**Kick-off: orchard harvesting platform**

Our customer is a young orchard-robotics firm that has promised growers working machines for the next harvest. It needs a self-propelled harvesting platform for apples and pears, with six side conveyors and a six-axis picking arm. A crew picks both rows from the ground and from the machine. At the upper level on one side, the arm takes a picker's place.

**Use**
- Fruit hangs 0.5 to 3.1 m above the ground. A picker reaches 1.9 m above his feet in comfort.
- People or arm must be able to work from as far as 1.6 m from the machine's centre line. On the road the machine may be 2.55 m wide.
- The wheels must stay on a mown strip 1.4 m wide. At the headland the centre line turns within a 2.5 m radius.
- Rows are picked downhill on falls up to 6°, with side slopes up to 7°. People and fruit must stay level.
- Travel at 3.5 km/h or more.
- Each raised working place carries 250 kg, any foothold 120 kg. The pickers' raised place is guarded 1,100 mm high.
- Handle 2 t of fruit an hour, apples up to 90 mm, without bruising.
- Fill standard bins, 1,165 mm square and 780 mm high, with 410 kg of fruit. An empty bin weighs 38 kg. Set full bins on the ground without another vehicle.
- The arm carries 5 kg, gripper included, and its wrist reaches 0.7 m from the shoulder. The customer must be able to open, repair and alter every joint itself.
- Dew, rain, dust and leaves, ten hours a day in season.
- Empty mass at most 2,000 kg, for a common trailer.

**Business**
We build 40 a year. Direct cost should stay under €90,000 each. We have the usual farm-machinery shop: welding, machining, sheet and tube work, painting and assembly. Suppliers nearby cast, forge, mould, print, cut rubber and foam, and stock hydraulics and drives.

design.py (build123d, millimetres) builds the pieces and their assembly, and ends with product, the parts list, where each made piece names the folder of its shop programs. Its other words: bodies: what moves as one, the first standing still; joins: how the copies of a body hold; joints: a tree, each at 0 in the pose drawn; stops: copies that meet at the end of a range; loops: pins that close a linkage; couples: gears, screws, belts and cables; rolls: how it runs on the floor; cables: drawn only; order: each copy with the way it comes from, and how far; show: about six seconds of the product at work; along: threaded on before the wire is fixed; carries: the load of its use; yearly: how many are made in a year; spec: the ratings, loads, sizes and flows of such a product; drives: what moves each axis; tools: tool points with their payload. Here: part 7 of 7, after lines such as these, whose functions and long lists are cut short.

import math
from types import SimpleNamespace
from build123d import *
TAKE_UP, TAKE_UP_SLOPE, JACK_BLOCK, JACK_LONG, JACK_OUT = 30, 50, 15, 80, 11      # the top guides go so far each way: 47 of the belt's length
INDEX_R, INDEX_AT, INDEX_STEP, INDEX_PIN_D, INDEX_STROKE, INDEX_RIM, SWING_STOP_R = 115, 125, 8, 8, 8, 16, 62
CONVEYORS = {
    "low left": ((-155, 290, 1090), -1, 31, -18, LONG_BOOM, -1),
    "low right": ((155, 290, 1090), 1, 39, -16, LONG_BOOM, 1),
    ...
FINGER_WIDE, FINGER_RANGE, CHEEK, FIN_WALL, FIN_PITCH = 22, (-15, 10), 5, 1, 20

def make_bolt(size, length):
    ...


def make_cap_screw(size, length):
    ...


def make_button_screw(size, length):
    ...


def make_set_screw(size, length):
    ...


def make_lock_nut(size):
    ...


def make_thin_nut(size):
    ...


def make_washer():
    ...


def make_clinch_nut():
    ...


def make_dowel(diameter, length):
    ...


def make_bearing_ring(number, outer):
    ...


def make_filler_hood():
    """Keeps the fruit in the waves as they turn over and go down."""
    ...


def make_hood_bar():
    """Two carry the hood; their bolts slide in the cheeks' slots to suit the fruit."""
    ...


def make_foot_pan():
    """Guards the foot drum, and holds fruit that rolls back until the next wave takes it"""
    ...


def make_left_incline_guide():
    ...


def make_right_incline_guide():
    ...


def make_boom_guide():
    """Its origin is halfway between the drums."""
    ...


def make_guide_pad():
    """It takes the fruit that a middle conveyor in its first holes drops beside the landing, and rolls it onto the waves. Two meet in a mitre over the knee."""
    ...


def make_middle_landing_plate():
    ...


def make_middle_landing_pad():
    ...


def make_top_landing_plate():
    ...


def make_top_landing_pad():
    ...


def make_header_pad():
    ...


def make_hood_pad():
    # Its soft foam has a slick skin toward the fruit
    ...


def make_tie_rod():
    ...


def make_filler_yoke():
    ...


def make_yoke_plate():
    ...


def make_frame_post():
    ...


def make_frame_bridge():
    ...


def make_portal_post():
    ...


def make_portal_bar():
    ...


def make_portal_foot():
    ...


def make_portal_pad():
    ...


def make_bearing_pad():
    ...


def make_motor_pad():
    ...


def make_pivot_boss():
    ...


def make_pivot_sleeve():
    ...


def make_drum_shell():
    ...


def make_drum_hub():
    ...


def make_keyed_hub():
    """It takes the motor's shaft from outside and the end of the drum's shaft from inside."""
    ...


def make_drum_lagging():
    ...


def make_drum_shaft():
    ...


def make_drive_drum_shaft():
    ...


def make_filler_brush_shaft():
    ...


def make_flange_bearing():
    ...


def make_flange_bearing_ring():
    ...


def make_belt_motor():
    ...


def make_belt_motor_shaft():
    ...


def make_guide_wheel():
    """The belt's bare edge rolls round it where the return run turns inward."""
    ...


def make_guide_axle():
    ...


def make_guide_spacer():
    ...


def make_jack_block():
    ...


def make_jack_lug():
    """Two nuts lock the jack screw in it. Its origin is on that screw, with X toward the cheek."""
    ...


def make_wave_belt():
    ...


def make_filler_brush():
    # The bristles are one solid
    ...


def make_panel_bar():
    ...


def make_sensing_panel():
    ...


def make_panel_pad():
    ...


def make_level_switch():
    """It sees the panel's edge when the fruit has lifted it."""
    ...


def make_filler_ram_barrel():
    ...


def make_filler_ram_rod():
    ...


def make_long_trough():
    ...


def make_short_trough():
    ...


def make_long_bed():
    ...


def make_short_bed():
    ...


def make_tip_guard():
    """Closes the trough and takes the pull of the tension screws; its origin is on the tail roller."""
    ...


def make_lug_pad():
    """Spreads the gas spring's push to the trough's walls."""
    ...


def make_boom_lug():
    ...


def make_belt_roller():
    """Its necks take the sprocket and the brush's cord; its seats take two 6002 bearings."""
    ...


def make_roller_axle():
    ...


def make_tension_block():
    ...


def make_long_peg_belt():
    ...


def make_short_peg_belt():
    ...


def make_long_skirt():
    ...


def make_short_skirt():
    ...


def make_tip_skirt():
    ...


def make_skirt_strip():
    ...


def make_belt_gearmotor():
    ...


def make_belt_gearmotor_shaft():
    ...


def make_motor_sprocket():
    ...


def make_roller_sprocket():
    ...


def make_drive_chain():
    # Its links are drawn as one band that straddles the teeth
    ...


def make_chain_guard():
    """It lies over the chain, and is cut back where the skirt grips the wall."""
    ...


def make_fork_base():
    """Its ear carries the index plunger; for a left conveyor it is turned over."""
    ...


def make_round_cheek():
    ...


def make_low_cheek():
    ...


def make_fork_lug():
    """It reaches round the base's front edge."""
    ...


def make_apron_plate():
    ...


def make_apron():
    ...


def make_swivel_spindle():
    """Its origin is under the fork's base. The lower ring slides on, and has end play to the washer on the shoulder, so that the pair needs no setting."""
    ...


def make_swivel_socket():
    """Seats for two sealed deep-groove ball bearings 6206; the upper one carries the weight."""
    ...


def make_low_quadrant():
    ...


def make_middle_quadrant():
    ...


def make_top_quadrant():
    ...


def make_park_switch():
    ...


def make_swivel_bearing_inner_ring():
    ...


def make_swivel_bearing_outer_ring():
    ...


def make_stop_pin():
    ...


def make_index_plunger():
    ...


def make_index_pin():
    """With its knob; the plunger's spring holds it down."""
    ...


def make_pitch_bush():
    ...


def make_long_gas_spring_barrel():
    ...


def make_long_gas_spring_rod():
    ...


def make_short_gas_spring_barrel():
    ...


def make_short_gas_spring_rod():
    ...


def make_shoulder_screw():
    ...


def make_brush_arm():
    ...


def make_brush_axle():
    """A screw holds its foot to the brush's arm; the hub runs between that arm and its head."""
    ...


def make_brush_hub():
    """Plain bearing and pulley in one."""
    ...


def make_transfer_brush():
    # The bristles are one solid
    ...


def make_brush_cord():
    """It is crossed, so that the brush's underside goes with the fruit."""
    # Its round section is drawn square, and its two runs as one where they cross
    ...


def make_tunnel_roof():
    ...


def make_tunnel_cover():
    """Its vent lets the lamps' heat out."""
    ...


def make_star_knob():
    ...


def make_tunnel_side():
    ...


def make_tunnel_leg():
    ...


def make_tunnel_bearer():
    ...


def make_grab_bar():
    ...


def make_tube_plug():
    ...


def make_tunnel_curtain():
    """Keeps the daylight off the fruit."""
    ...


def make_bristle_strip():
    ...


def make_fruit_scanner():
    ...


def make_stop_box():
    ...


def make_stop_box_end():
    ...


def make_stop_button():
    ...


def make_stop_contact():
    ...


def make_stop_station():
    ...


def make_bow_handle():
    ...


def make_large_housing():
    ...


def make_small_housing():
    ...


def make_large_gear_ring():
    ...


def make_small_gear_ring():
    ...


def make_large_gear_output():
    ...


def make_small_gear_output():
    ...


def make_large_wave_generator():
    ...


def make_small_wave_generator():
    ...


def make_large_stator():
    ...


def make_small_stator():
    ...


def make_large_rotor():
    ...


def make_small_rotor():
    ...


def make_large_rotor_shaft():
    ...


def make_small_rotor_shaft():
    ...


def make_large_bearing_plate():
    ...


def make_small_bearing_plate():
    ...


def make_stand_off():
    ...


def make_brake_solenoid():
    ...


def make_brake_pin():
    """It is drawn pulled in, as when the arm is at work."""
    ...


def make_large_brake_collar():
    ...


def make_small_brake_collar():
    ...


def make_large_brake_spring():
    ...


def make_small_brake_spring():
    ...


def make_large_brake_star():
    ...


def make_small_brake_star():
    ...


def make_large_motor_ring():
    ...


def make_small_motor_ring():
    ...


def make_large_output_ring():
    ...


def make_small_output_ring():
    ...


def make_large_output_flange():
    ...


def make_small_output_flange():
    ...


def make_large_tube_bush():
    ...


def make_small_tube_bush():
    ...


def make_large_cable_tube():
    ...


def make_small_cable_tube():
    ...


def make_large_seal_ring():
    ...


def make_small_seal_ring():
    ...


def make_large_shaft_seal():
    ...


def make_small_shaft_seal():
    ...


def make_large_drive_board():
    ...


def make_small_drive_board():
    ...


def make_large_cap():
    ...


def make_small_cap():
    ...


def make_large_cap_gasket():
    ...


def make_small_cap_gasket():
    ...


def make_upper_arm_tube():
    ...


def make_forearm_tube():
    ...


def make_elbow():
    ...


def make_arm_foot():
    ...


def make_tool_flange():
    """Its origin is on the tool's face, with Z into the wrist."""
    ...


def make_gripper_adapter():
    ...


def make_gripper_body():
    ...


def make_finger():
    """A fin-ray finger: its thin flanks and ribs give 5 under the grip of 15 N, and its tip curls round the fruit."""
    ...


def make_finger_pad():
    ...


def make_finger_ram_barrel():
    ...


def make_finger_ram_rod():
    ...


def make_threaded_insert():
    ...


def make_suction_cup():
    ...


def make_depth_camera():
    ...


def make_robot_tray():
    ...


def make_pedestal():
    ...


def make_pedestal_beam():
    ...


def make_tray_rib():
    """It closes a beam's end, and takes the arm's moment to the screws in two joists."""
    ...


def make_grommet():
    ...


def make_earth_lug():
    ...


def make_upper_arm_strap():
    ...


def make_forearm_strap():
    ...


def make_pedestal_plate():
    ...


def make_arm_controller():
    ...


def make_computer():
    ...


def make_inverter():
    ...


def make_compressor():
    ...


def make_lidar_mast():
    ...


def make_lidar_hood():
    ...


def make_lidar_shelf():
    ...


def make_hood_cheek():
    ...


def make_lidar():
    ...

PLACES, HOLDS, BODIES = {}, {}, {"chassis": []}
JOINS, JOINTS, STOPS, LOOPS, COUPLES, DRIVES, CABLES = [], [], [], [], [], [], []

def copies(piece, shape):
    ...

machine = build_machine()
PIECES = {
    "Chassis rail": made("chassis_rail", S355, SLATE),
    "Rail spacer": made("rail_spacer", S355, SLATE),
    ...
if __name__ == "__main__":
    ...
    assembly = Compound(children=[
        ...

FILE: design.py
        *copies("Filler hood", make_filler_hood()),  # Filler hood
        *copies("Hood bar", make_hood_bar()),  # Hood bar
        *copies("Foot pan", make_foot_pan()),  # Foot pan
        *copies("Left incline guide", make_left_incline_guide()),  # Left incline guide
        *copies("Right incline guide", make_right_incline_guide()),  # Right incline guide
        *copies("Boom guide", make_boom_guide()),  # Boom guide
        *copies("Guide pad", make_guide_pad()),  # Guide pad
        *copies("Middle landing plate", make_middle_landing_plate()),  # Middle landing plate
        *copies("Top landing plate", make_top_landing_plate()),  # Top landing plate
        *copies("Middle landing pad", make_middle_landing_pad()),  # Middle landing pad
        *copies("Top landing pad", make_top_landing_pad()),  # Top landing pad
        *copies("Header pad", make_header_pad()),  # Header pad
        *copies("Hood pad", make_hood_pad()),  # Hood pad
        *copies("Tie rod", make_tie_rod()),  # Tie rod
        *copies("Filler yoke", make_filler_yoke()),  # Filler yoke
        *copies("Yoke plate", make_yoke_plate()),  # Yoke plate
        *copies("Frame post", make_frame_post()),  # Frame post
        *copies("Frame bridge", make_frame_bridge()),  # Frame bridge
        *copies("Portal post", make_portal_post()),  # Portal post
        *copies("Portal bar", make_portal_bar()),  # Portal bar
        *copies("Portal foot", make_portal_foot()),  # Portal foot
        *copies("Portal pad", make_portal_pad()),  # Portal pad
        *copies("Bearing pad", make_bearing_pad()),  # Bearing pad
        *copies("Motor pad", make_motor_pad()),  # Motor pad
        *copies("Pivot boss", make_pivot_boss()),  # Pivot boss
        *copies("Pivot sleeve", make_pivot_sleeve()),  # Pivot sleeve
        *copies("Drum shell", make_drum_shell()),  # Drum shell
        *copies("Drum hub", make_drum_hub()),  # Drum hub
        *copies("Keyed hub", make_keyed_hub()),  # Keyed hub
        *copies("Drum lagging", make_drum_lagging()),  # Drum lagging
        *copies("Drum shaft", make_drum_shaft()),  # Drum shaft
        *copies("Drive drum shaft", make_drive_drum_shaft()),  # Drive drum shaft
        *copies("Filler brush shaft", make_filler_brush_shaft()),  # Filler brush shaft
        *copies("Flange bearing", make_flange_bearing()),  # Flange bearing
        *copies("Flange bearing ring", make_flange_bearing_ring()),  # Flange bearing ring
        *copies("Belt motor", make_belt_motor()),  # Belt motor
        *copies("Belt motor shaft", make_belt_motor_shaft()),  # Belt motor shaft
        *copies("Guide wheel", make_guide_wheel()),  # Guide wheel
        *copies("Guide axle", make_guide_axle()),  # Guide axle
        *copies("Guide spacer", make_guide_spacer()),  # Guide spacer
        *copies("Jack block", make_jack_block()),  # Jack block
        *copies("Jack lug", make_jack_lug()),  # Jack lug
        *copies("Wave belt", make_wave_belt()),  # Wave belt
        *copies("Filler brush", make_filler_brush()),  # Filler brush
        *copies("Panel bar", make_panel_bar()),  # Panel bar
        *copies("Sensing panel", make_sensing_panel()),  # Sensing panel
        *copies("Panel pad", make_panel_pad()),  # Panel pad
        *copies("Level switch", make_level_switch()),  # Level switch
        *copies("Filler ram barrel", make_filler_ram_barrel()),  # Filler ram barrel
        *copies("Filler ram rod", make_filler_ram_rod()),  # Filler ram rod
        *copies("Long trough", make_long_trough()),  # Long trough
        *copies("Short trough", make_short_trough()),  # Short trough
        *copies("Long bed", make_long_bed()),  # Long bed
        *copies("Short bed", make_short_bed()),  # Short bed
        *copies("Tip guard", make_tip_guard()),  # Tip guard
        *copies("Lug pad", make_lug_pad()),  # Lug pad
        *copies("Boom lug", make_boom_lug()),  # Boom lug
        *copies("Belt roller", make_belt_roller()),  # Belt roller
        *copies("Roller axle", make_roller_axle()),  # Roller axle
        *copies("Tension block", make_tension_block()),  # Tension block
        *copies("Long peg belt", make_long_peg_belt()),  # Long peg belt
        *copies("Short peg belt", make_short_peg_belt()),  # Short peg belt
        *copies("Long skirt", make_long_skirt()),  # Long skirt
        *copies("Short skirt", make_short_skirt()),  # Short skirt
        *copies("Tip skirt", make_tip_skirt()),  # Tip skirt
        *copies("Skirt strip", make_skirt_strip()),  # Skirt strip
        *copies("Belt gearmotor", make_belt_gearmotor()),  # Belt gearmotor
        *copies("Belt gearmotor shaft", make_belt_gearmotor_shaft()),  # Belt gearmotor shaft
        *copies("Motor sprocket", make_motor_sprocket()),  # Motor sprocket
        *copies("Roller sprocket", make_roller_sprocket()),  # Roller sprocket
        *copies("Drive chain", make_drive_chain()),  # Drive chain
        *copies("Chain guard", make_chain_guard()),  # Chain guard
        *copies("Fork base", make_fork_base()),  # Fork base
        *copies("Round cheek", make_round_cheek()),  # Round cheek
        *copies("Low cheek", make_low_cheek()),  # Low cheek
        *copies("Fork lug", make_fork_lug()),  # Fork lug
        *copies("Apron plate", make_apron_plate()),  # Apron plate
        *copies("Apron", make_apron()),  # Apron
        *copies("Swivel spindle", make_swivel_spindle()),  # Swivel spindle
        *copies("Swivel socket", make_swivel_socket()),  # Swivel socket
        *copies("Low quadrant", make_low_quadrant()),  # Low quadrant
        *copies("Middle quadrant", make_middle_quadrant()),  # Middle quadrant
        *copies("Top quadrant", make_top_quadrant()),  # Top quadrant
        *copies("Park switch", make_park_switch()),  # Park switch
        *copies("Swivel bearing inner ring", make_swivel_bearing_inner_ring()),  # Swivel bearing inner ring
        *copies("Swivel bearing outer ring", make_swivel_bearing_outer_ring()),  # Swivel bearing outer ring
        *copies("Stop pin", make_stop_pin()),  # Stop pin
        *copies("Index plunger", make_index_plunger()),  # Index plunger
        *copies("Index pin", make_index_pin()),  # Index pin
        *copies("Pitch bush", make_pitch_bush()),  # Pitch bush
        *copies("Long gas spring barrel", make_long_gas_spring_barrel()),  # Long gas spring barrel
        *copies("Long gas spring rod", make_long_gas_spring_rod()),  # Long gas spring rod
        *copies("Short gas spring barrel", make_short_gas_spring_barrel()),  # Short gas spring barrel
        *copies("Short gas spring rod", make_short_gas_spring_rod()),  # Short gas spring rod
        *copies("Shoulder screw", make_shoulder_screw()),  # Shoulder screw
        *copies("Brush arm", make_brush_arm()),  # Brush arm
        *copies("Brush axle", make_brush_axle()),  # Brush axle
        *copies("Brush hub", make_brush_hub()),  # Brush hub
        *copies("Transfer brush", make_transfer_brush()),  # Transfer brush
        *copies("Brush cord", make_brush_cord()),  # Brush cord
        *copies("Tunnel roof", make_tunnel_roof()),  # Tunnel roof
        *copies("Tunnel cover", make_tunnel_cover()),  # Tunnel cover
        *copies("Star knob", make_star_knob()),  # Star knob
        *copies("Tunnel side", make_tunnel_side()),  # Tunnel side
        *copies("Tunnel leg", make_tunnel_leg()),  # Tunnel leg
        *copies("Tunnel bearer", make_tunnel_bearer()),  # Tunnel bearer
        *copies("Grab bar", make_grab_bar()),  # Grab bar
        *copies("Tube plug", make_tube_plug()),  # Tube plug
        *copies("Tunnel curtain", make_tunnel_curtain()),  # Tunnel curtain
        *copies("Bristle strip", make_bristle_strip()),  # Bristle strip
        *copies("Fruit scanner", make_fruit_scanner()),  # Fruit scanner
        *copies("Stop box", make_stop_box()),  # Stop box
        *copies("Stop box end", make_stop_box_end()),  # Stop box end
        *copies("Stop button", make_stop_button()),  # Stop button
        *copies("Stop contact", make_stop_contact()),  # Stop contact
        *copies("Stop station", make_stop_station()),  # Stop station
        *copies("Bow handle", make_bow_handle()),  # Bow handle
        *copies("Large housing", make_large_housing()),  # Large housing
        *copies("Small housing", make_small_housing()),  # Small housing
        *copies("Large gear ring", make_large_gear_ring()),  # Large gear ring
        *copies("Small gear ring", make_small_gear_ring()),  # Small gear ring
        *copies("Large gear output", make_large_gear_output()),  # Large gear output
        *copies("Small gear output", make_small_gear_output()),  # Small gear output
        *copies("Large wave generator", make_large_wave_generator()),  # Large wave generator
        *copies("Small wave generator", make_small_wave_generator()),  # Small wave generator
        *copies("Large stator", make_large_stator()),  # Large stator
        *copies("Small stator", make_small_stator()),  # Small stator
        *copies("Large rotor", make_large_rotor()),  # Large rotor
        *copies("Small rotor", make_small_rotor()),  # Small rotor
        *copies("Large rotor shaft", make_large_rotor_shaft()),  # Large rotor shaft
        *copies("Small rotor shaft", make_small_rotor_shaft()),  # Small rotor shaft
        *copies("Large bearing plate", make_large_bearing_plate()),  # Large bearing plate
        *copies("Small bearing plate", make_small_bearing_plate()),  # Small bearing plate
        *copies("Stand-off", make_stand_off()),  # Stand-off
        *copies("Brake solenoid", make_brake_solenoid()),  # Brake solenoid
        *copies("Brake pin", make_brake_pin()),  # Brake pin
        *copies("Large brake star", make_large_brake_star()),  # Large brake star
        *copies("Large brake collar", make_large_brake_collar()),  # Large brake collar
        *copies("Large brake spring", make_large_brake_spring()),  # Large brake spring
        *copies("Small brake star", make_small_brake_star()),  # Small brake star
        *copies("Small brake collar", make_small_brake_collar()),  # Small brake collar
        *copies("Small brake spring", make_small_brake_spring()),  # Small brake spring
        *copies("Large motor ring", make_large_motor_ring()),  # Large motor ring
        *copies("Small motor ring", make_small_motor_ring()),  # Small motor ring
        *copies("Large output ring", make_large_output_ring()),  # Large output ring
        *copies("Small output ring", make_small_output_ring()),  # Small output ring
        *copies("Large output flange", make_large_output_flange()),  # Large output flange
        *copies("Small output flange", make_small_output_flange()),  # Small output flange
        *copies("Large cable tube", make_large_cable_tube()),  # Large cable tube
        *copies("Large tube bush", make_large_tube_bush()),  # Large tube bush
        *copies("Small cable tube", make_small_cable_tube()),  # Small cable tube
        *copies("Small tube bush", make_small_tube_bush()),  # Small tube bush
        *copies("Large seal ring", make_large_seal_ring()),  # Large seal ring
        *copies("Small seal ring", make_small_seal_ring()),  # Small seal ring
        *copies("Large shaft seal", make_large_shaft_seal()),  # Large shaft seal
        *copies("Small shaft seal", make_small_shaft_seal()),  # Small shaft seal
        *copies("Large drive board", make_large_drive_board()),  # Large drive board
        *copies("Small drive board", make_small_drive_board()),  # Small drive board
        *copies("Large cap", make_large_cap()),  # Large cap
        *copies("Small cap", make_small_cap()),  # Small cap
        *copies("Large cap gasket", make_large_cap_gasket()),  # Large cap gasket
        *copies("Small cap gasket", make_small_cap_gasket()),  # Small cap gasket
        *copies("Upper arm tube", make_upper_arm_tube()),  # Upper arm tube
        *copies("Forearm tube", make_forearm_tube()),  # Forearm tube
        *copies("Elbow", make_elbow()),  # Elbow
        *copies("Arm foot", make_arm_foot()),  # Arm foot
        *copies("Tool flange", make_tool_flange()),  # Tool flange
        *copies("Gripper adapter", make_gripper_adapter()),  # Gripper adapter
        *copies("Gripper body", make_gripper_body()),  # Gripper body
        *copies("Finger", make_finger()),  # Finger
        *copies("Finger pad", make_finger_pad()),  # Finger pad
        *copies("Finger ram barrel", make_finger_ram_barrel()),  # Finger ram barrel
        *copies("Finger ram rod", make_finger_ram_rod()),  # Finger ram rod
        *copies("Threaded insert", make_threaded_insert()),  # Threaded insert
        *copies("Suction cup", make_suction_cup()),  # Suction cup
        *copies("Depth camera", make_depth_camera()),  # Depth camera
        *copies("Robot tray", make_robot_tray()),  # Robot tray
        *copies("Pedestal", make_pedestal()),  # Pedestal
        *copies("Pedestal beam", make_pedestal_beam()),  # Pedestal beam
        *copies("Tray rib", make_tray_rib()),  # Tray rib
        *copies("Grommet", make_grommet()),  # Grommet
        *copies("Earth lug", make_earth_lug()),  # Earth lug
        *copies("Upper arm strap", make_upper_arm_strap()),  # Upper arm strap
        *copies("Forearm strap", make_forearm_strap()),  # Forearm strap
        *copies("Pedestal plate", make_pedestal_plate()),  # Pedestal plate
        *copies("Arm controller", make_arm_controller()),  # Arm controller
        *copies("Computer", make_computer()),  # Computer
        *copies("Inverter", make_inverter()),  # Inverter
        *copies("Compressor", make_compressor()),  # Compressor
        *copies("Lidar mast", make_lidar_mast()),  # Lidar mast
        *copies("Lidar hood", make_lidar_hood()),  # Lidar hood
        *copies("Lidar shelf", make_lidar_shelf()),  # Lidar shelf

        *copies("Hood cheek", make_hood_cheek()),  # Hood cheek
        *copies("Lidar", make_lidar()),  # Lidar
        *copies("Bearing 6002 inner ring", make_bearing_ring(6002, outer=False)),  # Bearing 6002 inner ring
        *copies("Bearing 6002 outer ring", make_bearing_ring(6002, outer=True)),  # Bearing 6002 outer ring
        *copies("Bearing 6803 inner ring", make_bearing_ring(6803, outer=False)),  # Bearing 6803 inner ring
        *copies("Bearing 6803 outer ring", make_bearing_ring(6803, outer=True)),  # Bearing 6803 outer ring
        *copies("Bearing 6805 inner ring", make_bearing_ring(6805, outer=False)),  # Bearing 6805 inner ring
        *copies("Bearing 6805 outer ring", make_bearing_ring(6805, outer=True)),  # Bearing 6805 outer ring
        *copies("Bolt M10x20", make_bolt(10, 20)),  # Bolt M10x20
        *copies("Bolt M10x25", make_bolt(10, 25)),  # Bolt M10x25
        *copies("Bolt M10x40", make_bolt(10, 40)),  # Bolt M10x40
        *copies("Bolt M10x80", make_bolt(10, JACK_LONG)),  # Bolt M10x80
        *copies("Bolt M12x20", make_bolt(12, 20)),  # Bolt M12x20
        *copies("Bolt M12x25", make_bolt(12, 25)),  # Bolt M12x25
        *copies("Bolt M12x30", make_bolt(12, 30)),  # Bolt M12x30
        *copies("Bolt M12x35", make_bolt(12, 35)),  # Bolt M12x35
        *copies("Bolt M14x25", make_bolt(14, 25)),  # Bolt M14x25
        *copies("Bolt M6x16", make_bolt(6, 16)),  # Bolt M6x16
        *copies("Bolt M8x16", make_bolt(8, 16)),  # Bolt M8x16
        *copies("Bolt M8x20", make_bolt(8, 20)),  # Bolt M8x20
        *copies("Bolt M8x25", make_bolt(8, 25)),  # Bolt M8x25
        *copies("Button screw M3x10", make_button_screw(3, 10)),  # Button screw M3x10
        *copies("Button screw M4x12", make_button_screw(4, 12)),  # Button screw M4x12
        *copies("Button screw M4x16", make_button_screw(4, 16)),  # Button screw M4x16
        *copies("Button screw M5x10", make_button_screw(5, 10)),  # Button screw M5x10
        *copies("Button screw M6x6", make_button_screw(6, 6)),  # Button screw M6x6
        *copies("Button screw M8x20", make_button_screw(8, 20)),  # Button screw M8x20
        *copies("Clinch nut M6", make_clinch_nut()),  # Clinch nut M6
        *copies("Dowel 6x14", make_dowel(6, 14)),  # Dowel 6x14
        *copies("Dowel 3x10", make_dowel(3, 10)),  # Dowel 3x10
        *copies("Dowel 4x12", make_dowel(4, 12)),  # Dowel 4x12
        *copies("Dowel 8x20", make_dowel(8, 20)),  # Dowel 8x20
        *copies("Lock nut M16", make_lock_nut(16)),  # Lock nut M16
        *copies("Lock nut M20", make_lock_nut(20)),  # Lock nut M20
        *copies("Lock nut M4", make_lock_nut(4)),  # Lock nut M4
        *copies("Lock nut M6", make_lock_nut(6)),  # Lock nut M6
        *copies("Lock nut M8", make_lock_nut(8)),  # Lock nut M8
        *copies("Screw M3x10", make_cap_screw(3, 10)),  # Screw M3x10
        *copies("Screw M3x20", make_cap_screw(3, 20)),  # Screw M3x20
        *copies("Screw M3x30", make_cap_screw(3, 30)),  # Screw M3x30
        *copies("Screw M4x12", make_cap_screw(4, 12)),  # Screw M4x12
        *copies("Screw M4x16", make_cap_screw(4, 16)),  # Screw M4x16
        *copies("Screw M4x25", make_cap_screw(4, 25)),  # Screw M4x25
        *copies("Screw M4x30", make_cap_screw(4, 30)),  # Screw M4x30
        *copies("Screw M4x40", make_cap_screw(4, 40)),  # Screw M4x40
        *copies("Screw M5x10", make_cap_screw(5, 10)),  # Screw M5x10
        *copies("Screw M5x12", make_cap_screw(5, 12)),  # Screw M5x12
        *copies("Screw M5x25", make_cap_screw(5, 25)),  # Screw M5x25
        *copies("Screw M6x10", make_cap_screw(6, 10)),  # Screw M6x10
        *copies("Screw M6x12", make_cap_screw(6, 12)),  # Screw M6x12
        *copies("Screw M6x16", make_cap_screw(6, 16)),  # Screw M6x16
        *copies("Screw M6x30", make_cap_screw(6, 30)),  # Screw M6x30
        *copies("Screw M6x45", make_cap_screw(6, 45)),  # Screw M6x45
        *copies("Screw M6x8", make_cap_screw(6, 8)),  # Screw M6x8
        *copies("Screw M8x10", make_cap_screw(8, 10)),  # Screw M8x10
        *copies("Screw M8x20", make_cap_screw(8, 20)),  # Screw M8x20
        *copies("Set screw M3x4", make_set_screw(3, 4)),  # Set screw M3x4
        *copies("Set screw M4x4", make_set_screw(4, 4)),  # Set screw M4x4
        *copies("Set screw M5x8", make_set_screw(5, 8)),  # Set screw M5x8
        *copies("Set screw M6x10", make_set_screw(6, 10)),  # Set screw M6x10
        *copies("Set screw M6x6", make_set_screw(6, 6)),  # Set screw M6x6
        *copies("Set screw M8x16", make_set_screw(8, 16)),  # Set screw M8x16
        *copies("Thin nut M10", make_thin_nut(10)),  # Thin nut M10
        *copies("Thin nut M12x1", make_thin_nut(12)),  # Thin nut M12x1
        *copies("Washer M20", make_washer()),  # Washer M20
    ])

WHEELS = (("front", "left"), ("front", "right"), ("rear", "right"), ("rear", "left"))


def belts(turns):
    """All that runs while fruit is picked."""
    return {**{f"{name} belt": round(-900 * turns) for name in CONVEYORS}, "main belt": round(400 * turns), "filler brush": round(540 * turns), "turntable": round(50 * turns)}


def arm_pose(*angles):
    return dict(zip(machine.arm.joints, angles))


def fingers(angle):
    return {f"finger {k}": angle for k in range(1, 5)}


product = {
    "name": "Orchard harvesting platform with picking arm",
    "yearly": 40,
    "pieces": PIECES,
    "bodies": BODIES,
    "joins": JOINS,     # every screw that has no lock nut and is no setting is set with thread locker
    "joints": JOINTS,
    "stops": STOPS,
    "loops": LOOPS,
    "couples": COUPLES,
    "drives": DRIVES,
    "tools": [{"on": machine.arm.flange, "at": machine.arm.gripper.point((0, 0, 0)), "payload_kg": 5}],
    # Supplies
    # Oil: the travel pump (210 bar) feeds the four wheel motors, whose brakes close when its pressure falls. The load-sensing pump (160 bar at most)
    #   gives only what the valve bank draws for both steering rams, the pitch, roll and lock rams, the four deck rams, the filler ram, the tilt ram,
    #   the slew drive and the main belt's motor: in picking about 7 l/min at 70 bar, 0.8 kW. The oil comes back through the cooler and the filter in the tank's neck.
    # Each twin hose is drawn as one, and the wheel motors' hoses leave by the valve bank with the others
    # 12 V, 220 A from the alternator, behind the isolator and a 250 A fuse; the machine takes 151 A at work and 207 A at most. Two twin cables of 35 mm2,
    #   each with a 125 A fuse, leave the battery. One goes to the junction box (106 A at most), which has a 25 A fuse for each of the six belt motors and
    #   the filler brush (3 A each at work, 11 A at their rated torque, 22 A peak), and fused outputs for the valve coils and the travel pump's control (20 A),
    #   the cooler's fan (7 A), the consoles, the switches and the fruit scanner (2 A). The other goes to the right deck (101 A at most): inverter (70 A),
    #   computer (10 A), lidar (1 A) and compressor (20 A). The rams' position sensors and the slew drive's index go to the valve bank's CAN node.
    #   Starter and alternator have two single cores of 70 mm2: plus to the starter's stud, minus to the engine block.
    #   Every other lead is drawn as one sheath, with all its cores inside.
    # 230 V, 3 A from the inverter, behind its earth-leakage breaker: the arm's controller. The inverter's earth has a screw of its own in the tray.
    # 48 V, 12 A and CAN from the controller, chained through the six hollow joints in FEP cores in a braided sleeve: 1 mm2 as far as the elbow, 0.5 mm2
    #   to the wrists (4 A). Each drive board feeds its motor (10 A and 15 A peak through 0.75 mm2, or 4 A through 0.34 mm2) and its brake solenoid, and
    #   reads its two encoder rings. A large joint gives 1.9 x 101 x 0.73 = 140 N m, and 206 at the peak. The controller shares the 12 A out among the joints.
    # Air, 3 bar, and vacuum from the compressor, whose two valves the controller switches: a bundle strapped along the arm, with the camera's lead from
    #   the computer, to the four finger cylinders and the cup.
    # The bundle outside the arm would wind up before base and wrists have made their two turns: the controller keeps them to one
    # Stop circuit: the buttons on both consoles, on both low booms, on both sides of the filler and on the robot's tray are in series, and open the
    #   two-channel relay in the junction box. It drops the dump valve, centres the travel pump, stops the belt motors, and opens the safety input of the
    #   arm's controller.
    # Interlocks: a deck lifts and slides only while the park switch of the top conveyor on its side is closed, and a button is held at the one console
    #   whose key is turned. The tyres clear at full lock with either levelling axis at its end; with both at work, the controller lets no front wheel rise by more than 115.
    # Slope lock: the controller works out the ground's slope from its tilt sensor and the levelling rams' position sensors. Beyond 7 degrees sideways,
    #   6 downhill or 2.5 uphill it centres the travel pump while a deck is out or up, and lets decks only come in and down.
    "cables": CABLES,
    "order": machine.steps,
    "rolls": {"along": [0, -1, 0], "wheels": [[f"{end} {hand} wheel", f"Tyre-{k}"] for k, (end, hand) in enumerate(WHEELS, 1)]},
    "carries": [{"on": [f"Deck floor-{k}"], "newtons": 2450} for k in (1, 2)] + [{"on": [f"Step-{k}"], "newtons": 1200} for k in (1, 2)]
               + [{"on": ["Bin fork-1", "Bin fork-2"], "newtons": 4400}],
    "spec": {"grams": 1700000},
    "show": [
        {"move": {"roll": 400, **belts(1), "left deck lift": 450, "left deck slide": 250, "right deck lift": 150, "right deck slide": 150,
                  "middle left pitch": 15, "middle left plunger": INDEX_STROKE, **arm_pose(10, -25, 50, -20, 0, 0), **fingers(FINGER_RANGE[0])}, "seconds": 2},
        {"move": {**belts(1.4), "middle left swing": 2 * INDEX_STEP, **arm_pose(10, -42, 78, -30, -10, 0)}, "seconds": 0.8},
        {"move": {**belts(1.6), "middle left plunger": 0, **fingers(FINGER_RANGE[1] - 4)}, "seconds": 0.4},
        {"move": {**belts(2), **arm_pose(10, -20, 40, -20, 0, 180), "front right steering": 15, "rear right steering": -15}, "seconds": 0.8},
        {"move": {**belts(2.8), **arm_pose(-86, -74, 104, 117, 0, 180), "front right steering": 0, "rear right steering": 0, "right deck lift": 0, "right deck slide": 0}, "seconds": 1.6},
        {"move": {**belts(3.6), **fingers(-6), "filler lift": 4}, "seconds": 0.8},
        {"move": {"filler lift": 7, "bin tilt": 10}, "seconds": 0.8},
    ],
}
